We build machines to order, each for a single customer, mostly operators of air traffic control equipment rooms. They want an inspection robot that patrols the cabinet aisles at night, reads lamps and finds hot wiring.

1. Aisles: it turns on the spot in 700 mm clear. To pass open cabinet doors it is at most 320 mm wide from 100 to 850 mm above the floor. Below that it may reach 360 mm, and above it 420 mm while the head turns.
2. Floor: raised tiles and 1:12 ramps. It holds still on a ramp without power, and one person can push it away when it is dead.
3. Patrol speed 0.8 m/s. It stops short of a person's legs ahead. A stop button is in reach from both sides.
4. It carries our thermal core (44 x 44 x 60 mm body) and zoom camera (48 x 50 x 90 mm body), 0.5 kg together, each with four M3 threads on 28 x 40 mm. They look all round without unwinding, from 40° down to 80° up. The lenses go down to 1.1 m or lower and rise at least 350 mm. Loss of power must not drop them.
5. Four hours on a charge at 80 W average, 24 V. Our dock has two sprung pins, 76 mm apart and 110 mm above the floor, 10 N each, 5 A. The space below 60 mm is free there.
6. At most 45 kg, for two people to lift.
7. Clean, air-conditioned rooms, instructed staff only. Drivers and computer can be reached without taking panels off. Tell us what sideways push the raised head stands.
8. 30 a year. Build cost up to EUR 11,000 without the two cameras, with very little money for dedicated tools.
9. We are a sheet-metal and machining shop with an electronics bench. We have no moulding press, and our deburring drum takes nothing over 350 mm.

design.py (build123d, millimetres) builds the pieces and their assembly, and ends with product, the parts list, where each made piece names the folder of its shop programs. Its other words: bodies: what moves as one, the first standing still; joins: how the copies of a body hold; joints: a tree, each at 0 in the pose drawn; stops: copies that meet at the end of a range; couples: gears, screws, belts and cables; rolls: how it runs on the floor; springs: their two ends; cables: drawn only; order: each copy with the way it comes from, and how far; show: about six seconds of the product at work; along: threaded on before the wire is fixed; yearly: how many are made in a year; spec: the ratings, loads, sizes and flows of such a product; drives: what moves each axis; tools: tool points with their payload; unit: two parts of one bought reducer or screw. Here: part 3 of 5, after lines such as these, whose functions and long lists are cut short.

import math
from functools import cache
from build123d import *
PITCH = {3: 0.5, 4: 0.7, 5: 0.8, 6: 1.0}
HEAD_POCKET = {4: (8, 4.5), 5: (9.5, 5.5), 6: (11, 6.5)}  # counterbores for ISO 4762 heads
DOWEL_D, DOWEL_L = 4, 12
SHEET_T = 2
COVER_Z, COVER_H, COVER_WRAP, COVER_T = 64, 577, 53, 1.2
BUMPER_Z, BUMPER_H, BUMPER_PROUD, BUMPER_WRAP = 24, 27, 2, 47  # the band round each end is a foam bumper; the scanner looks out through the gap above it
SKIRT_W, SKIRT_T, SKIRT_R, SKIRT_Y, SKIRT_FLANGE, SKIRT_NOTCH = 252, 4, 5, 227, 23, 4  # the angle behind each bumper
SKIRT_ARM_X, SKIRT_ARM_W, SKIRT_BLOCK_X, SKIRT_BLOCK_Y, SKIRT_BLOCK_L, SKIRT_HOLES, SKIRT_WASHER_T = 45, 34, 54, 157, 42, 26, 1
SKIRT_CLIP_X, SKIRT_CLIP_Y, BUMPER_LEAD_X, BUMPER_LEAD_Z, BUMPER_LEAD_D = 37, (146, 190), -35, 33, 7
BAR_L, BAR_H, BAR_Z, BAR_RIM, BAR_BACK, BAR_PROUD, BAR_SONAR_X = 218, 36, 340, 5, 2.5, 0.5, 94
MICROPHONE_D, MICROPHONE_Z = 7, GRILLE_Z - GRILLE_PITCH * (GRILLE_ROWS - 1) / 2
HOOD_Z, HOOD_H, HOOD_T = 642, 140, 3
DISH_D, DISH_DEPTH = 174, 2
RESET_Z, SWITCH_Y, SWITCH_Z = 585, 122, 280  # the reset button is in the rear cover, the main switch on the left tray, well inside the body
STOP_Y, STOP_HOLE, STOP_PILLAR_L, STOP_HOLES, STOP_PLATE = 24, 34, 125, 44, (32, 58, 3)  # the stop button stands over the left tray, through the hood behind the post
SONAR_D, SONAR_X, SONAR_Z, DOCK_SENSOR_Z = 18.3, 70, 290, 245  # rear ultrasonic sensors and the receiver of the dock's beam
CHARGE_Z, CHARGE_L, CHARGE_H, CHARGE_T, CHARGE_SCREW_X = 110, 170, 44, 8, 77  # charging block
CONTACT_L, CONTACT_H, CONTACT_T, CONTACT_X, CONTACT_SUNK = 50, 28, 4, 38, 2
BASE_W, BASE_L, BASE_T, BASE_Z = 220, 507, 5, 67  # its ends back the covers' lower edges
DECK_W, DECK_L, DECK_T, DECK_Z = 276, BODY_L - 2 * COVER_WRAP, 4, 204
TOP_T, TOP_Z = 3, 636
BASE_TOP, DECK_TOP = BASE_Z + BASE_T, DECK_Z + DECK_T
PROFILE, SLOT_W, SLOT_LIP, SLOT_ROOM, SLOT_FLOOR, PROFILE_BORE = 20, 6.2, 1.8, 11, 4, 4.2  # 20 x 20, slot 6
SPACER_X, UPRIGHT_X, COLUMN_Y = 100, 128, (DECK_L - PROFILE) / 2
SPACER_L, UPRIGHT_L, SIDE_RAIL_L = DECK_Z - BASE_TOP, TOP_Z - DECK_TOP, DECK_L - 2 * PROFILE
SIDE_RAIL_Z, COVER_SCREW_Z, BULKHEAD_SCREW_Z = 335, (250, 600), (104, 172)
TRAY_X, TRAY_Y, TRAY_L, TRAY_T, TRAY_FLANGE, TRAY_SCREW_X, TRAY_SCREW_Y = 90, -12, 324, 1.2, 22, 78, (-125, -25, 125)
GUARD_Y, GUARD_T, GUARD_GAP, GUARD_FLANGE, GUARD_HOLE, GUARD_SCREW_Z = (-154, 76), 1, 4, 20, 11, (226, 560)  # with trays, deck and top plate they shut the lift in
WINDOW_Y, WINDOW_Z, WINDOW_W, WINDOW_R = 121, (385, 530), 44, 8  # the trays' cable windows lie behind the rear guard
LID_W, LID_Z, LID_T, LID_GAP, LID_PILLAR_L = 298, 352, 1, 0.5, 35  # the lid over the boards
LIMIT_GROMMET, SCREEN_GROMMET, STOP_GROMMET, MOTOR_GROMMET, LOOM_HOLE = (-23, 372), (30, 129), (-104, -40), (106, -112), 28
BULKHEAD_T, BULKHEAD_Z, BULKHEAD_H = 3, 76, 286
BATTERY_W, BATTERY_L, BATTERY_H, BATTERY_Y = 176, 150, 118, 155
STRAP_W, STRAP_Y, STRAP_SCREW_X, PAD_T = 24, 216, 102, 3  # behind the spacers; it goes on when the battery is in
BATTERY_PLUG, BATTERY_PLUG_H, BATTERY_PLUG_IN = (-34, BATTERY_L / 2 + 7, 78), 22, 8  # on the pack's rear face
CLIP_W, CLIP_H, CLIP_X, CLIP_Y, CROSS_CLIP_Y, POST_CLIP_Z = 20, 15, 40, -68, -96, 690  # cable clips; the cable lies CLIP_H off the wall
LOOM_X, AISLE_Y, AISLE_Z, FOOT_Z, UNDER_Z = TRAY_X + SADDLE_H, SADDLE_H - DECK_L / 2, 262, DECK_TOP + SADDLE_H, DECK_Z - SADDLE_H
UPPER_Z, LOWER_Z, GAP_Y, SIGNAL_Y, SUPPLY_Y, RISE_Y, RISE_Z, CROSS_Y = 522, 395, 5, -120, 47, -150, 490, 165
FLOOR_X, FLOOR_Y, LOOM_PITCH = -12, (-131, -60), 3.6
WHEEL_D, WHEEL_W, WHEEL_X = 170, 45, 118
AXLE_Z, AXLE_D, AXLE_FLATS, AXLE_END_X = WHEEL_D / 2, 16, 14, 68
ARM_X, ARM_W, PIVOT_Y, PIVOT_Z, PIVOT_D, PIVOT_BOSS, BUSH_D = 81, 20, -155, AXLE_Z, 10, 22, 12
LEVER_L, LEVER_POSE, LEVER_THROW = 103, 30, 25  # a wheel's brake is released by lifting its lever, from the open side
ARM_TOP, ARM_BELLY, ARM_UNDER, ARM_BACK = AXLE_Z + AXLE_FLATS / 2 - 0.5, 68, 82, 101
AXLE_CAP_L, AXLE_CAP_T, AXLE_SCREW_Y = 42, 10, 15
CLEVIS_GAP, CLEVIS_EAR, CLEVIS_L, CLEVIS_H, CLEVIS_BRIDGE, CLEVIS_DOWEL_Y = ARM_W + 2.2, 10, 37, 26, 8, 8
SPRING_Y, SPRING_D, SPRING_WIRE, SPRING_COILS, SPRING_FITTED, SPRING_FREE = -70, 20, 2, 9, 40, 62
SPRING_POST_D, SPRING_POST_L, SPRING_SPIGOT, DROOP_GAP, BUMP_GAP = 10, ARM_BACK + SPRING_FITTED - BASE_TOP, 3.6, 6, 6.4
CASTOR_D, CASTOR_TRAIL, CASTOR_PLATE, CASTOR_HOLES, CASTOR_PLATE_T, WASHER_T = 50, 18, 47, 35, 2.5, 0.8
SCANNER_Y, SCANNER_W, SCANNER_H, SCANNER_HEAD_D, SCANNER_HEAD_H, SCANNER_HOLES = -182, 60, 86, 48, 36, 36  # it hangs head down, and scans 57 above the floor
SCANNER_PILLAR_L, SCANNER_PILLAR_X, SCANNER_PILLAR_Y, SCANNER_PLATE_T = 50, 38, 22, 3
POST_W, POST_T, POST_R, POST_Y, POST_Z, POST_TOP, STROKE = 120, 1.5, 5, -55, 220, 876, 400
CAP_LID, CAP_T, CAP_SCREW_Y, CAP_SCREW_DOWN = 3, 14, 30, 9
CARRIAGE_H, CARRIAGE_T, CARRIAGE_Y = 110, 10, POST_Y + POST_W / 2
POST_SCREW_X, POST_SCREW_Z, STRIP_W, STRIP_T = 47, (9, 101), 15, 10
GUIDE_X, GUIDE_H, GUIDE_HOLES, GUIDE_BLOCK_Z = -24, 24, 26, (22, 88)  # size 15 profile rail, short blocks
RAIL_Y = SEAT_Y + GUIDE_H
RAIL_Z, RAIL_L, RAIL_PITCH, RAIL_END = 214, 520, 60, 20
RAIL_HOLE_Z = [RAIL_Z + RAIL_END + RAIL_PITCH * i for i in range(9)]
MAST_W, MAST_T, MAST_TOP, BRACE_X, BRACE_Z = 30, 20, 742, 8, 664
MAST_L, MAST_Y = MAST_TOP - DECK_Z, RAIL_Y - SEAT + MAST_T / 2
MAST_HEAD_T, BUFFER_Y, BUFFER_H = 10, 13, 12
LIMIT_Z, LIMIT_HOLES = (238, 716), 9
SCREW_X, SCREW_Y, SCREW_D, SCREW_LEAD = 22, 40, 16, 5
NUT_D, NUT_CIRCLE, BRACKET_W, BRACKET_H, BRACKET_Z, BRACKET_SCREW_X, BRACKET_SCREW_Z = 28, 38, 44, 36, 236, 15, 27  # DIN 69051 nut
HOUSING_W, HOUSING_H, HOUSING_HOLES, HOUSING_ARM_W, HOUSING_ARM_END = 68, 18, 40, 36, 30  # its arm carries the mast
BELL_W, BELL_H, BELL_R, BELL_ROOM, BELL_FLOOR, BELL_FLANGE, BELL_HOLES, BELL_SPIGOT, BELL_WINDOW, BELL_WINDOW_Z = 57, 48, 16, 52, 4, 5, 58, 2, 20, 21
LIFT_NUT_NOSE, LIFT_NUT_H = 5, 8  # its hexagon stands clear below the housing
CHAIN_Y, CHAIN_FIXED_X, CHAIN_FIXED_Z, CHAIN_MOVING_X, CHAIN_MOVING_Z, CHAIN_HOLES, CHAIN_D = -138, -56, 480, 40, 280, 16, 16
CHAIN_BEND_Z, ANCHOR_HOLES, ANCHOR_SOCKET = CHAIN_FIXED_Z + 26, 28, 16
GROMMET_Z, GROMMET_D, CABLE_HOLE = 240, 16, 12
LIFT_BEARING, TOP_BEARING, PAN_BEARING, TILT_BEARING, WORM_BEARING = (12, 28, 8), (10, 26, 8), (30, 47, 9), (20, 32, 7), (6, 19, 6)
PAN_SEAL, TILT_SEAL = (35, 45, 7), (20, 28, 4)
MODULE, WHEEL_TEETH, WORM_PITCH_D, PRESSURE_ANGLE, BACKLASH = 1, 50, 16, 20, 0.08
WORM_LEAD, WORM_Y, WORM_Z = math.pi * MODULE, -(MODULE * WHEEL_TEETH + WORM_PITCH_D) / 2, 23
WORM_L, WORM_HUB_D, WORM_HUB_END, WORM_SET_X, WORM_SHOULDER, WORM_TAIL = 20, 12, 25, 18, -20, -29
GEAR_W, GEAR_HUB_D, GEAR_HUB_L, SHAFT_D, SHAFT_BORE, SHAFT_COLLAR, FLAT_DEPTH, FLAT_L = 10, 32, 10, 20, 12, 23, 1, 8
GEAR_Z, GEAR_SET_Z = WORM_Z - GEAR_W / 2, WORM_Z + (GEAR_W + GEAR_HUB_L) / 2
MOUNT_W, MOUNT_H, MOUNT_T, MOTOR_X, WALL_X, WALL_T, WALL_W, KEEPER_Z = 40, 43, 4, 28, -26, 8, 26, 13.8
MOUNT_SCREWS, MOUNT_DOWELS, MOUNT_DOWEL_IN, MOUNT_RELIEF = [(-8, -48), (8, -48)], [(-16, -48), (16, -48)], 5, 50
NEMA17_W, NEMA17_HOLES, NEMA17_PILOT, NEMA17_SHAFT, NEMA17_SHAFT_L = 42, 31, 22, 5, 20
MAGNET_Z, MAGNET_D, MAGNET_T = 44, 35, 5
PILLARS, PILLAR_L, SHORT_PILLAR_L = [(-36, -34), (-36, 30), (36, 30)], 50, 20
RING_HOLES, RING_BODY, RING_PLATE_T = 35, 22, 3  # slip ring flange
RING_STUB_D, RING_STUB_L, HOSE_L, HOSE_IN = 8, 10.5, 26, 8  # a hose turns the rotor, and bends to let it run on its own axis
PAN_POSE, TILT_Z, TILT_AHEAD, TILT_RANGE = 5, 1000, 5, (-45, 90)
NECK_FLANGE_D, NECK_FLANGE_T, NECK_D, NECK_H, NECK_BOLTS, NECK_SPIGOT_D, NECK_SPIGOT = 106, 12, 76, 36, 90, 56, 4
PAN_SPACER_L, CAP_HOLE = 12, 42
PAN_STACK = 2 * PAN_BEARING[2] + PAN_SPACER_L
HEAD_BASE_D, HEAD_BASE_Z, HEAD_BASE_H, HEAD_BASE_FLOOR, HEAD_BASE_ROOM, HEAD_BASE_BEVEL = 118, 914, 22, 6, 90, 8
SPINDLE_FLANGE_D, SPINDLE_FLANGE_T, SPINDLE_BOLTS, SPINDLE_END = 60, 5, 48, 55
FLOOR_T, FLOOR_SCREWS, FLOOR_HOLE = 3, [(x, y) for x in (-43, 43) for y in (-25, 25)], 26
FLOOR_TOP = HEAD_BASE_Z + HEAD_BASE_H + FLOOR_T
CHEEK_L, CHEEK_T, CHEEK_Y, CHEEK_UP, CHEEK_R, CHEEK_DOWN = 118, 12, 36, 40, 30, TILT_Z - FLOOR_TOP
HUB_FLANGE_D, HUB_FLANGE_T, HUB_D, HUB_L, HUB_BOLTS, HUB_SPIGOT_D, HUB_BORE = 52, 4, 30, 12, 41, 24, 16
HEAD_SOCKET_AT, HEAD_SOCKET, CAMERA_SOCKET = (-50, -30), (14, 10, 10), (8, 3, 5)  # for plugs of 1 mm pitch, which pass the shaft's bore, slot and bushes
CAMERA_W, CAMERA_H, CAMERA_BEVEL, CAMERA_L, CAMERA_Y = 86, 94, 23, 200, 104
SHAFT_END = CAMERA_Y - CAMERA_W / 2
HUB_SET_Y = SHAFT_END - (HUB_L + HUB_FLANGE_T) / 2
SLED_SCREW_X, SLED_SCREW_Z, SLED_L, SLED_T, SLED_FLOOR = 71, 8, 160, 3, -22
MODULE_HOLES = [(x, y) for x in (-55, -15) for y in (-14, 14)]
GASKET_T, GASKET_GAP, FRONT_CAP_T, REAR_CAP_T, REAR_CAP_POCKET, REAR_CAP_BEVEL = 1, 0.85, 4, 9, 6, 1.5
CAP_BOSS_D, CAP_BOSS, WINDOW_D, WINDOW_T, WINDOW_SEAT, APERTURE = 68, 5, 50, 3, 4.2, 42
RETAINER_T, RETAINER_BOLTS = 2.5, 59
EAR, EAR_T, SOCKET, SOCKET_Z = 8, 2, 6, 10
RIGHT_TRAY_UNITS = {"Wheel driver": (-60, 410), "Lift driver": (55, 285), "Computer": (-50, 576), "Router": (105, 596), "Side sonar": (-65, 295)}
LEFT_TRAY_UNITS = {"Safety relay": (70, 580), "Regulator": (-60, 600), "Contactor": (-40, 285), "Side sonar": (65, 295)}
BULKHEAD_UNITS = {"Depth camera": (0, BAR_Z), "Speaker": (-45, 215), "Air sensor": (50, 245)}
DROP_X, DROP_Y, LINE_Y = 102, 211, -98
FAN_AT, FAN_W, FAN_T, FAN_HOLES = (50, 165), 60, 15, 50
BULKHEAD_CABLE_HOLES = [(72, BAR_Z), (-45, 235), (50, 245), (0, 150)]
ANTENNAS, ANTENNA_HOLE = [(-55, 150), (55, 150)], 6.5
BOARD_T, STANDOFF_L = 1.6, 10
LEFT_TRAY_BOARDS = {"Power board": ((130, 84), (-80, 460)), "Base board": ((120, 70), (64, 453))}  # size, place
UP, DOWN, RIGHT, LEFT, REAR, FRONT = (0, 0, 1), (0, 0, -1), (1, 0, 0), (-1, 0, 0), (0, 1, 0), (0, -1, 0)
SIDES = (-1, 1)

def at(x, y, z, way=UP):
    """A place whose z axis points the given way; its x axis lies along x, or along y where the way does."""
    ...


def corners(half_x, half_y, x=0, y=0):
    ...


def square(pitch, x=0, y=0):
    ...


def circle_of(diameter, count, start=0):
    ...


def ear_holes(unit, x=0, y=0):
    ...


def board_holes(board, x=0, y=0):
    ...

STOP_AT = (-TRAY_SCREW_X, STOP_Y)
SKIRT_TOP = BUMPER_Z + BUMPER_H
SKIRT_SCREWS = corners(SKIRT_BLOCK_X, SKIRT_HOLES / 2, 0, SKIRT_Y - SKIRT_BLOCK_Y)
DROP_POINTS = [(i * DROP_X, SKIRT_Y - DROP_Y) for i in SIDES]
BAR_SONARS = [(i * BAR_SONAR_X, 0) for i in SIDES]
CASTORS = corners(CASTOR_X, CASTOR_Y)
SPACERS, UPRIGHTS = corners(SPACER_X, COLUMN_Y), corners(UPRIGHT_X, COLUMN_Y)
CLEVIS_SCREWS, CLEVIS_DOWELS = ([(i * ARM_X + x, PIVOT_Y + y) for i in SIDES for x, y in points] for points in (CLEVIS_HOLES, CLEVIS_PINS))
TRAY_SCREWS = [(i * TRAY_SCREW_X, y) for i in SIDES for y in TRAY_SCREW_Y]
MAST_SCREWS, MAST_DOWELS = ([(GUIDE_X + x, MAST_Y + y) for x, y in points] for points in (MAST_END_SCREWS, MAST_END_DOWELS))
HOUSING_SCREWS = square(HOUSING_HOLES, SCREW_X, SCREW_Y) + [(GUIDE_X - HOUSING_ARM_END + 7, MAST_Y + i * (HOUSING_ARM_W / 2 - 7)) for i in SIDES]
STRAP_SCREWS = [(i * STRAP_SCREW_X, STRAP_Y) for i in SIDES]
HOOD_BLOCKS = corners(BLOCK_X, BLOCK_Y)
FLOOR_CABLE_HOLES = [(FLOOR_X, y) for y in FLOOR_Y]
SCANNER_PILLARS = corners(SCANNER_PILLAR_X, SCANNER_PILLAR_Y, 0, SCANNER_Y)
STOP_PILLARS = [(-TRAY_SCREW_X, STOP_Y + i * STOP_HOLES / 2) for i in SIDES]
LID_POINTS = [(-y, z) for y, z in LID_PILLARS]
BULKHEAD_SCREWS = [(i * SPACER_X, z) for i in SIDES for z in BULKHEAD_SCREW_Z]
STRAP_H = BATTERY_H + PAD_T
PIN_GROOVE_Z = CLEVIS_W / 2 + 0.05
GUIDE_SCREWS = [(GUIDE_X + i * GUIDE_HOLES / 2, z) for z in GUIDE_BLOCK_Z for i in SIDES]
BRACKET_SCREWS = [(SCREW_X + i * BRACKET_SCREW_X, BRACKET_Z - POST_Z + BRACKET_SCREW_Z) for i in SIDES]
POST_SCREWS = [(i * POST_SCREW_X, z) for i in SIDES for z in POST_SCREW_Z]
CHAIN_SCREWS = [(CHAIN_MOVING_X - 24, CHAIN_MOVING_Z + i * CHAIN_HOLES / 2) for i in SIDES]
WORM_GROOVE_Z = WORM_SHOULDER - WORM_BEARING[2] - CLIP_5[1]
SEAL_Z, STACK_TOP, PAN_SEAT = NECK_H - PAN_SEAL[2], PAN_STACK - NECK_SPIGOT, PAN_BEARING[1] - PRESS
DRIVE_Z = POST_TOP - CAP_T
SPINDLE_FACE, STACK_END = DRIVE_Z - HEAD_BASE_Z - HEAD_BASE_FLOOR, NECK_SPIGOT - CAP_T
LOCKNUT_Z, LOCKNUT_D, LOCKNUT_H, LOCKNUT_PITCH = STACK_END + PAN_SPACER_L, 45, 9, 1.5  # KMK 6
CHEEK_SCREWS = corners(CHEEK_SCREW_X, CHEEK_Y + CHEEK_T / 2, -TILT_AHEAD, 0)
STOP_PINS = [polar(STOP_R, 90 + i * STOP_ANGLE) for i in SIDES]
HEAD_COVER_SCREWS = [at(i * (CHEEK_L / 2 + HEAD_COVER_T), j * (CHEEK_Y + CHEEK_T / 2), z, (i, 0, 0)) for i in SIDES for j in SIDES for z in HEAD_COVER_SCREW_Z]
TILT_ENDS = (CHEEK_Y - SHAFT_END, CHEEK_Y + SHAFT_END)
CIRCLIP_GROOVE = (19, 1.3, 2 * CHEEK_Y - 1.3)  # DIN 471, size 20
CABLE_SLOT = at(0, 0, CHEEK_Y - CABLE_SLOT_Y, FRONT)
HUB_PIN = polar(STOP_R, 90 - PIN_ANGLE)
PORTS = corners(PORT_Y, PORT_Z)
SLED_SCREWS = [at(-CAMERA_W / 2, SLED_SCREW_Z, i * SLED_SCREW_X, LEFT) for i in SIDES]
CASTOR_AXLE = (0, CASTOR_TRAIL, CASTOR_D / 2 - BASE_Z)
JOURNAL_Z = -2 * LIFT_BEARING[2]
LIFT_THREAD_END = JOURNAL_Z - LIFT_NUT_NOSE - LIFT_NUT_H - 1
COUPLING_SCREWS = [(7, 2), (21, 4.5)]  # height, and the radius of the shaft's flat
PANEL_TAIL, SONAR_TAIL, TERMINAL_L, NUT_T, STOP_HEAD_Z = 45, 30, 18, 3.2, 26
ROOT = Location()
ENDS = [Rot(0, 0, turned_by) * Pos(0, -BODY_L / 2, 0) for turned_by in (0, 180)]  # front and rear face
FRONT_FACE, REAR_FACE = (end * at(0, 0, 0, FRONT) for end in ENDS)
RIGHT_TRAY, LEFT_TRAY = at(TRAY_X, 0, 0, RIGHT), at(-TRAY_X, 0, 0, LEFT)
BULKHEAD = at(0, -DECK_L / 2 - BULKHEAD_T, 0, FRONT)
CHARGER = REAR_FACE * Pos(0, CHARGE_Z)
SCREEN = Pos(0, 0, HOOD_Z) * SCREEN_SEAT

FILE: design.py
LIFT_AXIS = Pos(SCREW_X, SCREW_Y, 0)
HOUSING_Z = DECK_Z - HOUSING_H
BELL_Z = HOUSING_Z - BELL_H
LIFT_SHAFT = LIFT_AXIS * Rot(0, 0, 180)  # its flats face the bell's window
COUPLING = LIFT_SHAFT * Pos(0, 0, BELL_Z + 7)
CARRIAGE = at(0, CARRIAGE_Y + CARRIAGE_T, POST_Z, FRONT)
POST_FACES = [Pos(0, POST_Y, 0) * Rot(0, 0, turned_by) for turned_by in (0, 180)]
PAN = Pos(0, POST_Y, 0) * Rot(0, 0, PAN_POSE)
HEAD = PAN * Pos(-TILT_AHEAD, 0, TILT_Z)
CHEEKS = [HEAD * Rot(0, 0, turned_by) * at(0, CHEEK_Y, 0, FRONT) for turned_by in (0, 180)]
PAN_DRIVE, TILT_DRIVE = DRIVES = [Pos(0, POST_Y, DRIVE_Z) * Rot(180, 0, 0), CHEEKS[0]]
SHAFTS = [PAN_DRIVE * Rot(0, 0, -PAN_POSE), TILT_DRIVE]
WORM_AXES = [drive * at(0, WORM_Y, WORM_Z, RIGHT) for drive in DRIVES]
WORMS = [WORM_AXES[0] * Rot(0, 0, WHEEL_TEETH * PAN_POSE), WORM_AXES[1]]
FLIP = Rot(0, 180, 0)
HUBS = [cheek * Pos(0, 0, TILT_ENDS[0]) for cheek in CHEEKS]
TUBES = [HEAD * at(0, CAMERA_Y, 0, LEFT), HEAD * at(0, -CAMERA_Y, 0, RIGHT)]  # thermal, visible
LENSES, TAILS = ([HEAD * at(0, i * CAMERA_Y, 0, way) for i in (1, -1)] for way in (LEFT, RIGHT))
CAP_Z = CAMERA_L / 2 + GASKET_GAP
RING_Z = PILLAR_L + BOARD_T + SHORT_PILLAR_L
RING_FACE = RING_Z + RING_PLATE_T
BOARD_RISE = STANDOFF_L - TRAY_T


def on(frames, points, z=0, turned=ROOT):
    """Places at these points of one frame or of several."""
    return [frame * Pos(x, y, z) * turned for frame in (frames if isinstance(frames, list) else [frames]) for x, y in points]


def along(frames, z, turned=ROOT):
    return on(frames, [(0, 0)], z, turned)


def unit_screws(frame, units, z=EAR_T, turned=ROOT):
    return [place for unit, spot in units.items() for place in on(frame, ear_holes(unit, *spot), z, turned)]


def sided(x, y, z):
    """Places on the left and the right that face outward."""
    return [at(i * x, y, z, (i, 0, 0)) for i in SIDES]


SKIRTS = [Rot(0, 0, turned_by) * Pos(0, -SKIRT_Y, BUMPER_Z) for turned_by in (0, 180)]
UNDER_FLANGE = BUMPER_H - SKIRT_T
FLOOR_PLACES = {"Drop sensor": [skirt * at(x, y, UNDER_FLANGE, DOWN) for skirt in SKIRTS for x, y in DROP_POINTS], "Line sensor": [at(0, LINE_Y, BASE_Z, DOWN) * Rot(0, 0, 180)]}
SCANNER = Pos(0, SCANNER_Y, BASE_TOP + SCANNER_PILLAR_L)
HUB_MOTORS = sided(WHEEL_X, 0, AXLE_Z)
BAR = FRONT_FACE * Pos(0, BAR_Z, -COVER_T)
CASTOR_PLACES = [at(x, y, BASE_Z, DOWN) for x, y in CASTORS]
BOARD_POINTS = [p for board, (_, spot) in LEFT_TRAY_BOARDS.items() for p in board_holes(board, *spot)]
STOP_SEAT = Pos(*STOP_AT, TOP_Z + TOP_T + STOP_PILLAR_L + STOP_PLATE[2])
SWITCH, RESET = at(-TRAY_X, SWITCH_Y, SWITCH_Z, LEFT), REAR_FACE * Pos(0, RESET_Z)
SONAR_POINTS, DOCK_SENSOR_AT = [(i * SONAR_X, SONAR_Z) for i in SIDES], (0, DOCK_SENSOR_Z)
CHARGE_POINTS, CONTACT_POINTS = [(i * CHARGE_SCREW_X, 0) for i in SIDES], [(i * CONTACT_X, 0) for i in SIDES]
SPRINGS = [(i * ARM_X, SPRING_Y) for i in SIDES]
LIMITS = [at(GUIDE_X - MAST_W / 2, MAST_Y, z, LEFT) for z in LIMIT_Z]
FIXED_ANCHOR = at(TRAY_T - TRAY_X, CHAIN_Y, CHAIN_FIXED_Z, RIGHT)
POST_FRONT = at(0, POST_Y - POST_W / 2, 0, FRONT)
GUARDS = [Location((0, y, 0), turned_by) for y, turned_by in zip(GUARD_Y, (180, 0))]

COVER_HOLES = [end * place for end in ENDS for z in COVER_SCREW_Z for place in sided(UPRIGHT_X + PROFILE / 2, COVER_WRAP + PROFILE / 2, z)]
GUARD_HOLES = [guard * place for guard in GUARDS for z in GUARD_SCREW_Z for place in sided(TRAY_X, GUARD_HOLE, z)]
ANCHOR_POINTS = [(0, i * ANCHOR_HOLES / 2) for i in SIDES]
PAN_MIDDLE = STACK_END - PAN_BEARING[2] - PAN_SPACER_L
# Cable holders: wall, place
ACROSS = Rot(0, 0, 90)
SADDLES = [
    *[("Base plate-1", at(FLOOR_X, y, BASE_Z, DOWN)) for y in (-20, 113)],
    *[("Deck-1", at(x, y, DECK_Z, DOWN)) for x, y in ((FLOOR_X, -85), (FLOOR_X, -160), (SCREW_X, -60))], ("Deck-1", at(63, MOTOR_GROMMET[1], DECK_Z, DOWN) * ACROSS),
    *[("Deck-1", at(i * LOOM_X, y, DECK_TOP)) for i in SIDES for y in (-55, 125)], ("Deck-1", at(BATTERY_PLUG[0], 190, DECK_TOP)), ("Deck-1", at(20, CROSS_Y, DECK_TOP) * ACROSS),
    *[("Left tray-1", at(-TRAY_X, y, z, LEFT)) for y, z in ((SIGNAL_Y, 295), (SIGNAL_Y, LID_Z), (SUPPLY_Y, LID_Z))],
    *[("Left tray-1", at(-TRAY_X, y, z, LEFT) * ACROSS) for y, z in ((-158, AISLE_Z), (-70, LOWER_Z), (-60, UPPER_Z), (55, UPPER_Z))],
    *[("Right tray-1", at(TRAY_X, y, z, RIGHT)) for y, z in ((RISE_Y, 310), (RISE_Y, 440), (-20, 300))],
    *[("Right tray-1", at(TRAY_X, y, z, RIGHT) * ACROSS) for y, z in ((-135, AISLE_Z), (70, RISE_Z))],
    ("Bulkhead-1", at(FLOOR_X, -DECK_L / 2, FOOT_Z, REAR)), *[("Bulkhead-1", at(x, -DECK_L / 2, AISLE_Z, REAR) * ACROSS) for x in (-80, 25, 85)],
    *[("Lift guard-2", at(0, GUARD_Y[1] + GUARD_T, z, REAR)) for z in (325, 480)],
]
FLAT_CLIPS = [
    *[(f"Skirt-{n}", skirt * at(i * SKIRT_CLIP_X, SKIRT_Y - y, UNDER_FLANGE, DOWN)) for n, skirt in enumerate(SKIRTS, 1) for i in SIDES for y in SKIRT_CLIP_Y],
    *[("Mast-1", at(GUIDE_X - MAST_W / 2, MAST_Y, z, LEFT)) for z in (345, 400, 530, 660)],
]
HOLDERS = {"Cable saddle": SADDLES, "Flat clip": FLAT_CLIPS}

# Made pieces: material, finish, places
AL, SHEET, EXTRUDED = "aluminium 6061-T6", "aluminium 5052-H32", "aluminium 6063-T6"
WHITE, GREY, BLACK, ANODISED, SATIN = "#eceeee paint", "#5a5b63 paint", "#17181b paint", "#1b1c1f metal", "aluminium"
MADE = {
    "Base plate": ("mild steel S235", BLACK, [Pos(0, 0, BASE_Z)]),
    "Spacer": (EXTRUDED, ANODISED, on(ROOT, SPACERS, BASE_TOP)),
    "Deck": (SHEET, BLACK, [Pos(0, 0, DECK_Z)]),
    "Upright": (EXTRUDED, ANODISED, on(ROOT, UPRIGHTS, DECK_TOP)),
    "Side rail": (EXTRUDED, "#55575c metal", [at(i * UPRIGHT_X, -SIDE_RAIL_L / 2, SIDE_RAIL_Z, REAR) for i in SIDES]),
    "Top plate": (SHEET, BLACK, [Pos(0, 0, TOP_Z)]),
    "Right tray": (SHEET, BLACK, [RIGHT_TRAY * Pos(0, DECK_TOP)]),
    "Left tray": (SHEET, BLACK, [LEFT_TRAY * Pos(0, DECK_TOP)]),
    "Lift guard": (SHEET, BLACK, along(GUARDS, DECK_TOP + GUARD_GAP)),
    "Bulkhead": (SHEET, BLACK, [BULKHEAD * Pos(0, BULKHEAD_Z, -BULKHEAD_T)]),
    "Battery tray": (SHEET, BLACK, [Pos(0, BATTERY_Y, BASE_TOP)]),
    "Battery strap": (SHEET, BLACK, [Pos(0, STRAP_Y, BASE_TOP + SHEET_T)]),
    "Clevis": (AL, ANODISED, [Pos(i * ARM_X, PIVOT_Y, BASE_TOP) for i in SIDES]),
    "Swing arm": (AL, ANODISED, [Pos(i * ARM_X, PIVOT_Y, PIVOT_Z) for i in SIDES]),
    "Axle cap": (AL, ANODISED, [Pos(i * ARM_X, 0, AXLE_Z + AXLE_FLATS / 2) for i in SIDES]),
    "Pivot pin": ("stainless steel 303", "stainless steel", sided(ARM_X, PIVOT_Y, PIVOT_Z)),
    "Spring post": ("stainless steel 303", "stainless steel", on(ROOT, SPRINGS, BASE_TOP)),
    "Spring": ("spring steel", "blackened steel", on(ROOT, SPRINGS, ARM_BACK)),
    "Mast": (AL, ANODISED, [Pos(GUIDE_X, MAST_Y, DECK_Z)]),
    "Mast head": (AL, ANODISED, along(LIFT_AXIS, MAST_TOP)),
    "Lift housing": (AL, ANODISED, along(LIFT_AXIS, HOUSING_Z)),
    "Motor bell": (AL, ANODISED, along(LIFT_AXIS, BELL_Z)),
    "Carriage": (AL, ANODISED, [CARRIAGE]),
    "Nut bracket": (AL, ANODISED, along(LIFT_AXIS, BRACKET_Z)),
    "Post front": (SHEET, "#77777a metal", along(POST_FACES[0], POST_Z)),
    "Post rear": (SHEET, "#77777a metal", along(POST_FACES[1], POST_Z)),
    "Post strip": (AL, "#77777a metal", on(CARRIAGE, [(i * POST_SCREW_X, 0) for i in SIDES], CARRIAGE_T + POST_T)),
    "Post cap": (AL, "#77777a metal", [PAN_DRIVE]),
    "Neck": (AL, "#55575c metal", along(POST_FACES[0], POST_TOP)),
    "Pan spacer": (AL, SATIN, along(PAN_DRIVE, PAN_MIDDLE)),
    "Pan sleeve": (AL, SATIN, along(PAN_DRIVE, PAN_MIDDLE) + along(PAN_DRIVE, STACK_END)),
    "Pan spindle": (AL, "#55575c metal", SHAFTS[:1]),
    "Worm mount": (AL, SATIN, DRIVES),
    "Worm": ("alloy steel 42CrMo4", "steel", WORMS),
    "Ring plate": (SHEET, SATIN, along(PAN_DRIVE, RING_Z)),
    "Head base": (AL, WHITE, along(PAN, HEAD_BASE_Z)),
    "Head floor": (SHEET, WHITE, along(PAN, FLOOR_TOP - FLOOR_T)),
    "Cheek": (AL, WHITE, CHEEKS),
    "Head cover": (SHEET, WHITE, [HEAD]),
    "Tilt shaft": ("stainless steel 303", "stainless steel", SHAFTS[1:]),
    "Tilt hub": (AL, WHITE, HUBS),
    "Camera tube": (EXTRUDED, WHITE, TUBES),
    "Sled": (SHEET, SATIN, TUBES),
    "Gasket": ("rubber EPDM", "grey rubber", along(LENSES + TAILS, (CAMERA_L + GASKET_GAP) / 2)),
    "Front cap": (AL, WHITE, along(LENSES, CAP_Z)),
    "Retainer": (SHEET, ANODISED, along(LENSES, CAP_Z - CAP_BOSS)),
    "Rear cap": (AL, WHITE, along(TAILS, CAP_Z)),
    "Power board": ("FR4", "black plastic", on(LEFT_TRAY, [LEFT_TRAY_BOARDS["Power board"][1]], BOARD_RISE)),
    "Base board": ("FR4", "black plastic", on(LEFT_TRAY, [LEFT_TRAY_BOARDS["Base board"][1]], BOARD_RISE)),
    "Axis board": ("FR4", "green plastic", along(DRIVES, PILLAR_L)),
    "Front cover": (SHEET, WHITE, along(ENDS[0], COVER_Z)),
    "Rear cover": (SHEET, WHITE, along(ENDS[1], COVER_Z)),
    "Skirt": (SHEET, GREY, SKIRTS),
    "Bar window": ("acrylic", "#1c1d28 plastic", [BAR]),
    "Charge block": ("acetal (POM)", "black plastic", [CHARGER]),
    "Contact": ("copper", "nickel", on(CHARGER, CONTACT_POINTS, CHARGE_T - CONTACT_SUNK)),
    "Hood": ("ABS", WHITE, [Pos(0, 0, HOOD_Z)]),
    "Hood block": ("ABS", "white plastic", [Location((x, y, TOP_Z + TOP_T), 0 if x > 0 else 180) for x, y in HOOD_BLOCKS]),
    "Collar": ("rubber EPDM", "black rubber", [Pos(0, POST_Y, HOOD_Z + HOOD_H - DISH_DEPTH)]),
    "Skirt block": (AL, ANODISED, on(ROOT, corners(SKIRT_BLOCK_X, SKIRT_BLOCK_Y), SKIRT_TOP)),
    "Scanner plate": (SHEET, BLACK, [SCANNER]),
    "Board lid": (SHEET, BLACK, [LEFT_TRAY * Pos(0, LID_Z)]),
    "Stop plate": (SHEET, BLACK, along(STOP_SEAT, -STOP_PLATE[2])),
}

# Screws: standard, places. Those in metal threads go in with medium thread locker, which also seals the holes in the camera tubes
SCREWS = {
    "Castor screw": ("ISO7380 M4x8", on(CASTOR_PLACES, square(CASTOR_HOLES), CASTOR_PLATE_T + WASHER_T)),
    "Drop sensor screw": ("ISO7380 M3x6", on(FLOOR_PLACES["Drop sensor"], ear_holes("Drop sensor"), EAR_T)),
    "Line sensor screw": ("ISO7380 M3x6", on(FLOOR_PLACES["Line sensor"], ear_holes("Line sensor"), EAR_T)),
    "Scanner screw": ("ISO7380 M3x8", on(SCANNER, square(SCANNER_HOLES), SCANNER_PLATE_T)),
    "Scanner plate screw": ("ISO7380 M3x8", on(SCANNER, corners(SCANNER_PILLAR_X, SCANNER_PILLAR_Y), SCANNER_PLATE_T)),
    "Skirt screw": ("ISO4762 M5x25", on(SKIRTS, SKIRT_SCREWS, UNDER_FLANGE - SKIRT_WASHER_T, FLIP)),
    "Clevis screw": ("ISO4762 M5x30", on(ROOT, CLEVIS_SCREWS, BASE_TOP + CLEVIS_H)),
    "Axle screw": ("ISO4762 M5x20", on(ROOT, corners(ARM_X, AXLE_SCREW_Y), AXLE_Z + AXLE_FLATS / 2 + AXLE_CAP_T)),
    "Spring post screw": ("ISO4762 M5x16", on(ROOT, SPRINGS, BASE_Z, FLIP)),
    "Strap screw": ("ISO4762 M4x10", on(ROOT, STRAP_SCREWS, BASE_TOP + 2 * SHEET_T)),
    "Spacer screw": ("ISO4762 M5x16", on(ROOT, SPACERS, BASE_Z, FLIP)),
    "Deck screw": ("ISO4762 M5x16", on(ROOT, SPACERS, DECK_TOP)),
    "Upright screw": ("ISO4762 M5x16", on(ROOT, UPRIGHTS, DECK_Z, FLIP)),
    "Side rail screw": ("ISO7380 M5x30", [at(i * UPRIGHT_X, j * DECK_L / 2, SIDE_RAIL_Z, (0, j, 0)) for i in SIDES for j in SIDES]),
    "Top screw": ("ISO4762 M5x16", on(ROOT, UPRIGHTS, TOP_Z + TOP_T)),
    "Brace screw": ("ISO4762 M5x12", [at(GUIDE_X + i * BRACE_X, MAST_Y + MAST_T / 2 + TOP_T, BRACE_Z, REAR) for i in SIDES]),
    "Tray foot screw": ("ISO7380 M4x10", on(ROOT, TRAY_SCREWS, DECK_Z, FLIP)),
    "Tray head screw": ("ISO7380 M4x8", on(ROOT, TRAY_SCREWS, TOP_Z + TOP_T)),
    "Guard screw": ("ISO7380 M4x6", GUARD_HOLES),
    "Right unit screw": ("ISO7380 M3x6", unit_screws(RIGHT_TRAY, RIGHT_TRAY_UNITS)),
    "Left unit screw": ("ISO7380 M3x6", unit_screws(LEFT_TRAY, LEFT_TRAY_UNITS)),
    "Board screw": ("ISO7380 M3x6", on(LEFT_TRAY, BOARD_POINTS, BOARD_RISE + BOARD_T)),
    "Lid screw": ("ISO7380 M3x6", on(LEFT_TRAY, LID_POINTS, LID_PILLAR_L + LID_T)),
    "Stop plate screw": ("ISO7380 M4x10", on(ROOT, STOP_PILLARS, STOP_SEAT.position.Z)),
    "Fixed anchor screw": ("ISO7380 M4x10", on(FIXED_ANCHOR, ANCHOR_POINTS, -TRAY_T, FLIP)),
    "Moving anchor screw": ("ISO7380 M4x8", on(POST_FRONT, CHAIN_SCREWS, 4)),
    "Front unit screw": ("ISO7380 M3x6", unit_screws(BULKHEAD, BULKHEAD_UNITS)),
    "Fan screw": ("ISO4762 M3x20", on(BULKHEAD, square(FAN_HOLES, *FAN_AT), FAN_T)),
    "Bulkhead screw": ("ISO7380 M5x8", on(BULKHEAD, BULKHEAD_SCREWS)),
    "Housing screw": ("ISO4762 M4x12", on(ROOT, HOUSING_SCREWS, DECK_TOP)),
    "Bell screw": ("ISO4762 M4x12", on(LIFT_AXIS, square(BELL_HOLES), HOUSING_Z - BELL_FLANGE, FLIP)),
    "Lift motor screw": ("ISO4762 M3x8", on(LIFT_AXIS, square(NEMA17_HOLES), BELL_Z + BELL_FLOOR)),
    "Coupling screw": ("ISO4026 M4x8", [COUPLING * at(0, r + 8, z, REAR) for z, r in COUPLING_SCREWS]),
    "Ball nut screw": ("ISO4762 M5x20", on(LIFT_AXIS, circle_of(NUT_CIRCLE, 4, 45), BRACKET_Z - 10, FLIP)),
    "Mast screw": ("ISO4762 M5x25", on(ROOT, MAST_SCREWS, HOUSING_Z + HEAD_POCKET[5][1], FLIP)),
    "Mast head screw": ("ISO4762 M5x16", on(ROOT, MAST_SCREWS, MAST_TOP + MAST_HEAD_T - HEAD_POCKET[5][1])),
    "Rail screw": ("ISO4762 M4x16", [at(GUIDE_X, RAIL_Y - 12.5 + HEAD_POCKET[4][1], z, FRONT) for z in RAIL_HOLE_Z]),
    "Guide screw": ("ISO4762 M4x10", on(CARRIAGE, GUIDE_SCREWS, CARRIAGE_T - HEAD_POCKET[4][1])),
    "Bracket screw": ("ISO4762 M5x12", on(CARRIAGE, BRACKET_SCREWS, CARRIAGE_T - HEAD_POCKET[5][1])),
    "Limit screw": ("ISO4762 M3x10", on(LIMITS, [(i * LIMIT_HOLES / 2, 0) for i in SIDES], 5)),
    "Post screw": ("ISO4762 M5x16", on(CARRIAGE, POST_SCREWS, HEAD_POCKET[5][1], FLIP)),
    "Front cover screw": ("ISO7380 M5x25", COVER_HOLES[:4]),
    "Rear cover screw": ("ISO7380 M5x25", COVER_HOLES[4:]),
    "Charge block screw": ("ISO4762 M4x8", on(CHARGER, CHARGE_POINTS, CHARGE_T - HEAD_POCKET[4][1])),
    "Contact screw": ("ISO10642 M4x20", on(CHARGER, CONTACT_POINTS, CHARGE_T - CONTACT_SUNK + CONTACT_T)),
    "Hood screw": ("ISO4762 M4x10", on(ROOT, HOOD_BLOCKS, TOP_Z, FLIP)),
    "Post cap screw": ("ISO7380 M4x8", [p for j in SIDES for p in sided(POST_W / 2, POST_Y + j * CAP_SCREW_Y, POST_TOP - CAP_SCREW_DOWN)]),
    "Neck screw": ("ISO4762 M6x16", on(POST_FACES[0], circle_of(NECK_BOLTS, 4), POST_TOP + NECK_FLANGE_T - HEAD_POCKET[6][1])),
    "Spindle screw": ("ISO4762 M4x10", on(PAN, circle_of(SPINDLE_BOLTS, 4, 45), HEAD_BASE_Z + HEAD_BASE_FLOOR + SPINDLE_FLANGE_T)),
    "Floor screw": ("ISO7380 M4x10", on(PAN, FLOOR_SCREWS, FLOOR_TOP)),
    "Cheek screw": ("ISO7380 M4x10", on(PAN, CHEEK_SCREWS, FLOOR_TOP - FLOOR_T, FLIP)),
    "Head cover screw": ("ISO7380 M3x8", [HEAD * place for place in HEAD_COVER_SCREWS]),
    "Mount screw": ("ISO4762 M4x10", on(DRIVES, MOUNT_SCREWS, MOUNT_T)),
    "Head motor screw": ("ISO4762 M3x8", on(WORM_AXES, square(NEMA17_HOLES), MOTOR_X - MOUNT_T, FLIP)),
    "Keeper screw": ("ISO7380 M4x6", on(WORM_AXES, [(0, i * KEEPER_Z) for i in SIDES], WALL_X, FLIP)),
    "Worm set screw": ("ISO4026 M3x4", [worm * at(0, WORM_HUB_D / 2, WORM_SET_X, REAR) for worm in WORMS]),
    "Wheel set screw": ("ISO4026 M4x6", [shaft * at(0, SHAFT_D / 2 - FLAT_DEPTH + 6, GEAR_SET_Z, REAR) for shaft in SHAFTS]),
    "Hub set screw": ("ISO4026 M4x6", [hub * at(0, SHAFT_D / 2 - FLAT_DEPTH + 6, SHAFT_END - HUB_SET_Y, REAR) for hub in HUBS]),
    "Axis board screw": ("ISO7380 M3x6", on(TILT_DRIVE, PILLARS, PILLAR_L + BOARD_T)),
    "Ring plate screw": ("ISO7380 M3x8", on(PAN_DRIVE, PILLARS, RING_FACE)),
    "Slip ring screw": ("ISO7380 M3x6", on(PAN_DRIVE, circle_of(RING_HOLES, 3, 90), RING_FACE + 2.5)),
    "Hub screw": ("ISO10642 M4x8", on(HUBS, circle_of(HUB_BOLTS, 4, 45), HUB_FLANGE_T)),
    "Module screw": ("ISO7380 M3x8", [lens * at(x, SLED_FLOOR - SLED_T, -z, FRONT) for lens in LENSES for z, x in MODULE_HOLES]),
    "Sled screw": ("ISO10642 M3x8", [tube * place for tube in TUBES for place in SLED_SCREWS]),
    "Retainer screw": ("ISO7380 M3x6", on(LENSES, circle_of(RETAINER_BOLTS, 3, 90), CAP_Z - CAP_BOSS - RETAINER_T, FLIP)),
    "Front cap screw": ("ISO7380 M3x12", on(LENSES, PORTS, CAP_Z + FRONT_CAP_T)),
    "Rear cap screw": ("ISO7380 M3x16", on(TAILS, PORTS, CAP_Z + REAR_CAP_T)),
}


def thread(d, start, end, male=False, pitch=None):
    return {"male": male, "d": d, "pitch": pitch or PITCH[d], "from": list(start), "to": list(end)}


def axial(d, z0, z1, male=False, pitch=None, points=((0, 0),)):
    return [thread(d, (x, y, z0), (x, y, z1), male, pitch) for x, y in points]


def pillar_threads(length, d=3):
    return axial(d, 0, -2 * d, True) + axial(d, length, length - 8)


def bought(name, places, finish=None, grams=None, **more):
    return {"bought": name, "places": places, **({"finish": finish} if finish else {}), **({"grams": grams} if grams else {}), **more}


def bearing(name, standard, places, grams=None):
    return {f"{name} inner ring": bought(standard, places, "steel", grams and 0.3 * grams), f"{name} outer ring": bought(standard, places, "steel", grams and 0.7 * grams)}


HUB_MOTOR = "hub servo motor 6.5 inch 24 V 100 W with Hall sensors, 1024 line encoder, 4 N m power-off brake and latching release lever with switch"
LIFT_MOTOR = "stepper motor NEMA 17 0.27 N m 1.5 A with encoder and 24 V power-off brake"
HEAD_MOTOR = "stepper motor NEMA 17 x 28 0.2 N m 1 A"
BALL_SCREW, CASTOR, SLIP_RING = "ball screw 16 x 5 with flanged nut", "swivel castor 50 mm 30 kg", "capsule slip ring 18 ways 2 A with Ethernet"
CABLE_CLIP, DOWEL, DARK = "self-adhesive cable clamp 12 x 6", f"ISO2338 {DOWEL_D}x{DOWEL_L}", "#1b1c20 plastic"
MODULE_THREADS = [thread(3, (x, SLED_FLOOR, -z), (x, SLED_FLOOR + 6, -z)) for z, x in MODULE_HOLES]
BOUGHT = {
    "Hub stator": bought(HUB_MOTOR, HUB_MOTORS, "blackened steel", 1700),
    "Hub wheel": bought(HUB_MOTOR, HUB_MOTORS, "black rubber", 1300),
    "Brake lever": bought(HUB_MOTOR, [hub * Rot(0, 0, 90 - i * (90 - LEVER_POSE)) for i, hub in zip(SIDES, HUB_MOTORS)], "blackened steel", 35),
    "Clevis dowel": bought("ISO2338 4x10", on(ROOT, CLEVIS_DOWELS, BASE_Z)),
    "Castor plate": bought(CASTOR, on(ROOT, CASTORS, BASE_Z), "zinc steel", 50),
    "Castor fork": bought(CASTOR, on(ROOT, CASTORS, BASE_Z), "zinc steel", 70),
    "Castor wheel": bought(CASTOR, [Pos(x, y, BASE_Z) * at(*CASTOR_AXLE, RIGHT) for x, y in CASTORS], "dark grey rubber", 45),
    "Castor washer": bought("ISO7089 M4", on(CASTOR_PLACES, square(CASTOR_HOLES), CASTOR_PLATE_T)),
    "Skirt washer": bought("ISO7089 M5", on(SKIRTS, SKIRT_SCREWS, UNDER_FLANGE, FLIP)),
    "Pivot bush": bought("flanged polymer plain bearing 10 x 12 x 9", [Pos(i * ARM_X, 0, 0) * p for i in SIDES for p in sided(ARM_W / 2, PIVOT_Y, PIVOT_Z)], "grey plastic", 1, material="PA6"),
    "Pivot clip": bought("DIN6799 8", [Pos(i * ARM_X, 0, 0) * p for i in SIDES for p in sided(PIN_GROOVE_Z + 0.05, PIVOT_Y, PIVOT_Z)]),
    "Droop buffer": bought("rubber washer 10 x 20 x 4", on(ROOT, SPRINGS, BASE_TOP), "black rubber", 1, material="rubber NBR"),
    "Bump buffer": bought("polyurethane buffer 10 x 15 x 30, 90 Shore A", on(ROOT, SPRINGS, ARM_BACK + BUMP_GAP), "black rubber", 4, material="TPE"),
    "Battery": bought("LiFePO4 battery pack 24 V 20 Ah with protection board, thermistor, 30 A fuse and XT60 socket", [Pos(0, BATTERY_Y, BASE_TOP + SHEET_T)], DARK, 4600),
    "Battery plug": bought("XT60 plug", [Pos(0, BATTERY_Y, BASE_TOP + SHEET_T) * Pos(BATTERY_PLUG)], "yellow plastic", 4),
    "Battery pad": bought("self-adhesive foam pad 156 x 20 x 4", [Pos(0, STRAP_Y, BASE_TOP + SHEET_T + STRAP_H)], "black rubber", 2, material="foam"),
    "Bumper strip": bought("self-adhesive foam safety bumper 27 x 30, made to length, with 8k2 end resistor", SKIRTS[:1], "#5a5b63 rubber", 110, material="foam"),
    "Rear bumper": bought("self-adhesive foam safety bumper 27 x 68, made to length, with 8k2 end resistor", SKIRTS[1:], "#5a5b63 rubber", 170, material="foam"),
    "Scanner": bought("safety laser scanner 270 degrees 10 m 24 V 4 W, with switched fields, two safety outputs and Ethernet", [SCANNER], DARK, 250, threads=axial(3, 0, -6, points=square(SCANNER_HOLES))),
    "Scanner pillar": bought("hexagon pillar M3 x 50, male and female", on(ROOT, SCANNER_PILLARS, BASE_TOP), "brass", 10, threads=pillar_threads(SCANNER_PILLAR_L)),
    "Drop sensor": bought("infrared drop sensor 5 V 0.1 W", FLOOR_PLACES["Drop sensor"], DARK, 8),
    "Line sensor": bought("magnetic guide tape sensor, 8 points, 10 to 50 mm over the tape, with CAN, 12 V 0.6 W", FLOOR_PLACES["Line sensor"], DARK, 90),
    "Wheel driver": bought("two-axis servo driver 24 V 2 x 15 A with CAN, quick-stop input and two brake outputs", on(RIGHT_TRAY, [RIGHT_TRAY_UNITS["Wheel driver"]]), BLACK, 430),
    "Lift driver": bought("closed-loop stepper driver 24 V 2 A with brake output and 3.3 V inputs", on(RIGHT_TRAY, [RIGHT_TRAY_UNITS["Lift driver"]]), BLACK, 280),
    "Computer": bought("fanless computer 12 V 25 W", on(RIGHT_TRAY, [RIGHT_TRAY_UNITS["Computer"]]), BLACK, 850),
    "Router": bought("wireless router 12 V 3 W", on(RIGHT_TRAY, [RIGHT_TRAY_UNITS["Router"]]), "light grey plastic", 80),
    "Safety relay": bought("safety relay 24 V 3 W for a stop button, two bumpers and a laser scanner, with monitored reset, two instant and two 0.5 s delayed 6 A contacts",
                           on(LEFT_TRAY, [LEFT_TRAY_UNITS["Safety relay"]]), DARK, 200),
    "Contactor": bought("contactor with three 20 A poles at 24 V DC, mirror contact, 24 V 3 W coil and a clip-on 32 A through terminal", on(LEFT_TRAY, [LEFT_TRAY_UNITS["Contactor"]]), DARK, 200),
    "Regulator": bought("DC-DC converter 18 to 36 V in, 24 V 20 W out", on(LEFT_TRAY, [LEFT_TRAY_UNITS["Regulator"]]), DARK, 105),
    "Lid pillar": bought("hexagon pillar M3 x 35, male and female", on(LEFT_TRAY, LID_POINTS), "brass", 7, threads=pillar_threads(LID_PILLAR_L)),
    "Side sonar": bought("ultrasonic sensor 5 V 0.1 W", on(RIGHT_TRAY, [RIGHT_TRAY_UNITS["Side sonar"]]) + on(LEFT_TRAY, [LEFT_TRAY_UNITS["Side sonar"]]), DARK, 15),
    "Depth camera": bought("depth camera USB 5 V 2.4 W", on(BULKHEAD, [BULKHEAD_UNITS["Depth camera"]]), DARK, 250),
    "Speaker": bought("speaker 4 ohm 3 W", on(BULKHEAD, [BULKHEAD_UNITS["Speaker"]]), DARK, 110),
    "Air sensor": bought("smoke, gas and humidity sensor 5 V 0.5 W", on(BULKHEAD, [BULKHEAD_UNITS["Air sensor"]]), DARK, 45),
    "Fan": bought("fan 60 x 15 12 V 1 W", on(BULKHEAD, [FAN_AT]), DARK, 35),
    "Microphone": bought("microphone capsule with flange", on(FRONT_FACE, [(0, MICROPHONE_Z)], -COVER_T), DARK, 2),
    "Screen": bought("touch screen 9 inch 5 V 4 W", [SCREEN], DARK, 330),
    "Antenna": bought("antenna 2.4 and 5 GHz with bulkhead plug", on(ROOT, ANTENNAS, TOP_Z + TOP_T), DARK, 10, threads=axial(6, 0, -11, True, 0.75)),
    "Antenna nut": bought("panel nut M6 x 0.75", on(ROOT, ANTENNAS, TOP_Z, FLIP), "brass", 1, threads=axial(6, 0, 2.5, pitch=0.75)),
    "Stop button": bought("emergency stop button 22 mm with yellow collar, two NC contacts 24 V 3 A", [STOP_SEAT], "yellow plastic", 40,
                          threads=axial(22, 0, -14, True, 1) + axial(12, STOP_HEAD_Z, STOP_HEAD_Z + 6, True, 1)),
    "Stop head": bought("red mushroom head 40 mm, screwed on M12 x 1", along(STOP_SEAT, STOP_HEAD_Z), "#c0281e plastic", 10, threads=axial(12, 0, 7, pitch=1)),
    "Stop pillar": bought("aluminium hexagon pillar M4 x 125, male and female", on(ROOT, STOP_PILLARS, TOP_Z + TOP_T), SATIN, 19, threads=pillar_threads(STOP_PILLAR_L, 4)),
    "Stop pillar nut": bought("CLINCH M4", on(ROOT, STOP_PILLARS, TOP_Z - TRAY_T, FLIP)),
    "Reset button": bought("push button 22 mm, one NO contact 24 V 3 A", [RESET], "blue plastic", 25, threads=axial(22, 0, -14, True, 1)),
    "Main switch": bought("rotary cam switch for a 22 mm hole 24 V 32 A", [SWITCH], DARK, 110, threads=axial(22, 0, 7, True, 1)),
    "Switch knob": bought("knob with front ring M22 x 1", [SWITCH], DARK, 10, threads=axial(22, 0, 8, pitch=1)),

    "Panel nut": bought("panel nut M22 x 1", along(STOP_SEAT, -STOP_PLATE[2], FLIP) + along(RESET, -COVER_T, FLIP), DARK, 3, threads=axial(22, 0, 5, pitch=1)),
    "Rear sonar": bought("ultrasonic sensor M18 5 V 0.1 W", on(REAR_FACE, SONAR_POINTS), DARK, 20, threads=axial(18, 0, -SONAR_TAIL, True, 1)),
    "Dock sensor": bought("infrared docking beam receiver M18 5 V 0.1 W", on(REAR_FACE, [DOCK_SENSOR_AT]), DARK, 15, threads=axial(18, 0, -SONAR_TAIL, True, 1)),
    "Sonar nut": bought("panel nut M18 x 1", on(REAR_FACE, [*SONAR_POINTS, DOCK_SENSOR_AT], -COVER_T, FLIP), DARK, 2, threads=axial(18, 0, 5, pitch=1)),
    "Front sonar": bought("ultrasonic sensor M18 with I2C 5 V 0.1 W", on(BAR, BAR_SONARS, COVER_T + BAR_PROUD), "#34353d plastic", 20, threads=axial(18, 0, -SONAR_TAIL, True, 1)),
    "Front sonar nut": bought("panel nut M18 x 1", on(BAR, BAR_SONARS, -BAR_BACK, FLIP), DARK, 2, threads=axial(18, 0, 5, pitch=1)),
    "Contact nut": bought("ISO4032 M4", on(CHARGER, CONTACT_POINTS, 0, FLIP)),
    "Ring terminal": bought("insulated ring terminal M4 2.5 mm2", on(CHARGER, CONTACT_POINTS, -NUT_T, FLIP), "tin", 1, material="copper"),
    "Terminal nut": bought("ISO4032 M4", on(CHARGER, CONTACT_POINTS, -NUT_T - WASHER_T, FLIP)),
    "Charge block nut": bought("CLINCH M4", on(CHARGER, CHARGE_POINTS, -COVER_T, FLIP)),
    "Cover nut": bought("CLINCH M5", along(COVER_HOLES, -PROFILE - COVER_T, FLIP)),
    "Guard nut": bought("CLINCH M4", along(GUARD_HOLES, -TRAY_T - GUARD_T, FLIP)),
    "Tray nut": bought("CLINCH M4", [p for x, y in TRAY_SCREWS for p in (at(x, y, DECK_TOP + TRAY_T), at(x, y, TOP_Z - TRAY_T, DOWN))]),
    "Right unit nut": bought("CLINCH M3", unit_screws(RIGHT_TRAY, RIGHT_TRAY_UNITS, -TRAY_T, FLIP)),
    "Left unit nut": bought("CLINCH M3", unit_screws(LEFT_TRAY, LEFT_TRAY_UNITS, -TRAY_T, FLIP) + on(LEFT_TRAY, LID_POINTS, -TRAY_T, FLIP)),
    "Bulkhead nut": bought("slot nut M5 for slot 6, with spring ball", on(BULKHEAD, BULKHEAD_SCREWS, -BULKHEAD_T), "zinc steel", 2, threads=axial(5, -0.6, -5)),
    "Anchor nut": bought("CLINCH M4", on(POST_FRONT, CHAIN_SCREWS, -POST_T, FLIP)),
    "Standoff": bought(f"STANDOFF M3x{STANDOFF_L}", on(LEFT_TRAY, BOARD_POINTS, -TRAY_T)),
    "Hood insert": bought("INSERT M4x8", on(ROOT, HOOD_BLOCKS, TOP_Z + TOP_T, FLIP)),
    "Lift motor": bought(LIFT_MOTOR, along(LIFT_AXIS, BELL_Z), BLACK, 495, threads=axial(3, 0, -5, points=square(NEMA17_HOLES))),
    "Lift rotor": bought(LIFT_MOTOR, along(LIFT_SHAFT, BELL_Z), "steel", 16),
    "Coupling": bought("beam coupling 25 x 28, bores 5 and 10", [COUPLING], SATIN, 30, threads=[thread(4, (0, 12.5, z), (0, r + 0.5, z)) for z, r in COUPLING_SCREWS]),
    "Ball screw": bought(BALL_SCREW, along(LIFT_SHAFT, DECK_Z), "steel", 780, threads=axial(12, JOURNAL_Z + 0.5, LIFT_THREAD_END, True, 1)),
    "Ball nut": bought(BALL_SCREW, along(LIFT_AXIS, BRACKET_Z), "steel", 180),
    "Lift locknut": bought("ball screw locknut M12 x 1, 19 across flats, with collar and locking ring", along(LIFT_AXIS, DECK_Z + JOURNAL_Z, FLIP), "blackened steel", 17,
                           threads=axial(12, 0, LIFT_NUT_NOSE + LIFT_NUT_H, pitch=1)),
    "Mast dowel": bought(DOWEL, on(ROOT, MAST_DOWELS, DECK_Z - DOWEL_L / 2) + on(ROOT, MAST_DOWELS, MAST_TOP - DOWEL_L / 2)),
    **bearing("Lift bearing", "angular contact ball bearing 7001", [p for n in (2, 1) for p in along(LIFT_AXIS, DECK_Z - n * LIFT_BEARING[2])], 22),
    **bearing("Top bearing", "BEARING 6000", along(LIFT_AXIS, MAST_TOP)),
    "Guide rail": bought("profile rail 15 x 520", [Location((GUIDE_X, RAIL_Y, RAIL_Z), 180)], "steel", 650),
    "Guide block": bought("ball guide block 15, short", [Location((GUIDE_X, RAIL_Y, POST_Z + z), 180) for z in GUIDE_BLOCK_Z], "steel", 90,
                          threads=[thread(4, (i * GUIDE_HOLES / 2, GUIDE_H, 0), (i * GUIDE_HOLES / 2, GUIDE_H - 6, 0)) for i in SIDES]),
    "Lift buffer": bought("rubber buffer 10 x 12 with M4 stud", [at(GUIDE_X, BUFFER_Y, DECK_TOP), at(GUIDE_X, BUFFER_Y, MAST_TOP, DOWN)], "black rubber", 2, threads=axial(4, 0, -6, True)),
    "Limit sensor": bought("inductive limit sensor, 4 mm range on all metals, NPN, 12 V 0.1 W", LIMITS, DARK, 10),
    "Fixed anchor": bought("drag chain end bracket with plug", [FIXED_ANCHOR], DARK, 30, threads=axial(4, 0, 10, points=ANCHOR_POINTS)),
    "Moving anchor": bought("drag chain end bracket", on(POST_FRONT, [(CHAIN_MOVING_X, CHAIN_MOVING_Z)]), DARK, 20),
    "Grommet": bought("rubber grommet 16 x 12", on(POST_FRONT, [(CHAIN_MOVING_X, GROMMET_Z)]), "black rubber", 1, material="rubber EPDM"),
    "Floor grommet": bought("rubber grommet 28 x 24 for 5 mm plate", on(ROOT, FLOOR_CABLE_HOLES, BASE_TOP), "black rubber", 2, material="rubber EPDM"),
    "Deck grommet": bought("rubber grommet 28 x 24 for 4 mm plate", on(ROOT, [MOTOR_GROMMET], DECK_TOP), "black rubber", 2, material="rubber EPDM"),
    "Window trim": bought("rubber edge trim for 1.2 mm sheet, 162 long", [p for z in WINDOW_Z for p in sided(TRAY_X, WINDOW_Y, z)], "black rubber", 2, material="rubber EPDM"),
    "Bulkhead grommet": bought("rubber grommet 14 x 10 for 3 mm plate", on(BULKHEAD, BULKHEAD_CABLE_HOLES[-1:]), "black rubber", 1, material="rubber EPDM"),
    "Top grommet": bought("rubber grommet 14 x 10 for 3 mm plate", on(ROOT, [SCREEN_GROMMET, STOP_GROMMET], TOP_Z + TOP_T), "black rubber", 1, material="rubber EPDM"),
    "Tray grommet": bought("rubber grommet 12 x 8 for 1.2 mm sheet", [at(-TRAY_X, *LIMIT_GROMMET, LEFT)], "black rubber", 1, material="rubber EPDM"),
    "Slot grommet": bought("oval rubber bush 14 x 9", [TILT_DRIVE * CABLE_SLOT], "black rubber", 0.5, material="rubber EPDM"),
    "Motor cable clip": bought(CABLE_CLIP, on(ROOT, [(i * CLIP_X, CLIP_Y) for i in SIDES], BASE_TOP) + on(ROOT, [(0, CROSS_CLIP_Y)], BASE_TOP, ACROSS), DARK, 2, material="PA6"),
    "Post cable clip": bought(CABLE_CLIP, on(POST_FRONT, [(CHAIN_MOVING_X, POST_CLIP_Z)], -POST_T, FLIP), DARK, 2, material="PA6"),
    "Cable saddle": bought("self-adhesive latching cable saddle 20 x 20", [place for _, place in SADDLES], DARK, 2, material="PA6"),
    "Flat clip": bought("self-adhesive flat cable clip 8 x 4", [place for _, place in FLAT_CLIPS], DARK, 0.6, material="PA6"),
    "Window plug": bought("rubber blanking plug 20", [LIFT_AXIS * at(0, -BELL_W / 2, BELL_Z + BELL_WINDOW_Z, FRONT)], "black rubber", 3, material="rubber EPDM"),
    "Cable bush": bought("cable bush 12 x 9", HUBS, DARK, 0.5, material="PA6"),
    **bearing("Pan bearing", "deep groove ball bearing 6906", [p for z in (PAN_STACK, PAN_BEARING[2]) for p in along(PAN_DRIVE, STACK_END - z)], 45),
    "Pan seal": bought("lip seal 35 x 45 x 7", along(POST_FACES[0], POST_TOP + SEAL_Z), "black rubber", 6, material="rubber NBR"),
    "Pan locknut": bought("locknut KMK 6, M30 x 1.5, with locking screw", along(PAN_DRIVE, LOCKNUT_Z), "blackened steel", 55, threads=axial(30, 0, LOCKNUT_H, pitch=LOCKNUT_PITCH)),
    "Slip ring": bought(SLIP_RING, along(PAN_DRIVE, RING_FACE), DARK, 30),
    "Slip ring rotor": bought(SLIP_RING, along(PAN_DRIVE, RING_FACE), DARK, 10),
    "Ring hose": bought("silicone hose 8 x 12", along(PAN_DRIVE, SPINDLE_END - HOSE_IN), "white rubber", 2, material="silicone"),
    "Head socket": bought("self-adhesive socket block, two 6-way sockets of 1 mm pitch", on(HEAD, [HEAD_SOCKET_AT], -CHEEK_DOWN), DARK, 2),
    "Worm wheel": bought("worm wheel module 1, 50 teeth, throated, for a 16 mm single-start right-hand worm, bore 20", along(SHAFTS, GEAR_Z, Rot(0, 0, -90)), "bronze", 188,
                         material="phosphor bronze", threads=[thread(4, (-GEAR_HUB_D / 2, 0, GEAR_SET_Z - GEAR_Z), (-SHAFT_D / 2, 0, GEAR_SET_Z - GEAR_Z))]),
    "Mount dowel": bought(DOWEL, on(DRIVES, MOUNT_DOWELS, -MOUNT_DOWEL_IN)),
    "Head motor": bought(HEAD_MOTOR, along(WORM_AXES, MOTOR_X, FLIP), BLACK, 175, threads=axial(3, 0, -5, points=square(NEMA17_HOLES))),
    "Head rotor": bought(HEAD_MOTOR, along(WORMS, MOTOR_X, FLIP), "steel", 6),
    **bearing("Worm bearing", "flanged ball bearing F626", along(WORM_AXES, WALL_X), 9),
    "Worm clip": bought("DIN6799 5", along(WORMS, WORM_GROOVE_Z + 0.1)),
    "Angle magnet": bought("diametric ring magnet N42 20 x 35 x 5", along(SHAFTS, MAGNET_Z), "nickel", 24),
    "Pillar": bought("hexagon pillar M3 x 50, male and female", on(DRIVES, PILLARS), "brass", 10, threads=pillar_threads(PILLAR_L)),
    "Short pillar": bought("hexagon pillar M3 x 20, male and female", on(PAN_DRIVE, PILLARS, PILLAR_L + BOARD_T), "brass", 4, threads=pillar_threads(SHORT_PILLAR_L)),
    **bearing("Tilt bearing", "BEARING 6804", along(CHEEKS, -TILT_BEARING[2])),
    "Tilt seal": bought("lip seal 20 x 28 x 4", along(CHEEKS, TILT_SEAL[2] - CHEEK_T, FLIP), "black rubber", 2, material="rubber NBR"),
    "Circlip": bought("circlip DIN 471 20 x 1.2", along(TILT_DRIVE, CIRCLIP_GROOVE[2] + 0.1), "blackened steel", 1, material="spring steel", flexible=True),
    "Stop pin": bought("ISO2338 4x16", on(TILT_DRIVE, STOP_PINS, -CHEEK_T - 6)),
    "Hub pin": bought("ISO2338 4x10", on(HUBS[0], [HUB_PIN])),
    "Thermal camera": bought("thermal camera core 384 x 288 with Ethernet 12 V 2 W", LENSES[:1], BLACK, 200, threads=MODULE_THREADS),
    "Visible camera": bought("zoom camera block 2 megapixel with Ethernet 12 V 5 W", LENSES[1:], BLACK, 300, threads=MODULE_THREADS),
    "Thermal window": bought("germanium window 50 x 3", along(LENSES[0], CAP_Z - CAP_BOSS), "#25222e metal", 31, material="glass"),
    "Visible window": bought("glass window 50 x 3", along(LENSES[1], CAP_Z - CAP_BOSS), "clear", 15, material="glass"),
    "Window seal": bought("ORING 47x1.5", along(LENSES, CAP_Z - CAP_BOSS + (WINDOW_T + WINDOW_SEAT) / 2)),
}
PLACES = {**{name: row[-1] for name, row in (MADE | SCREWS).items()}, **{name: row["places"] for name, row in BOUGHT.items()}}
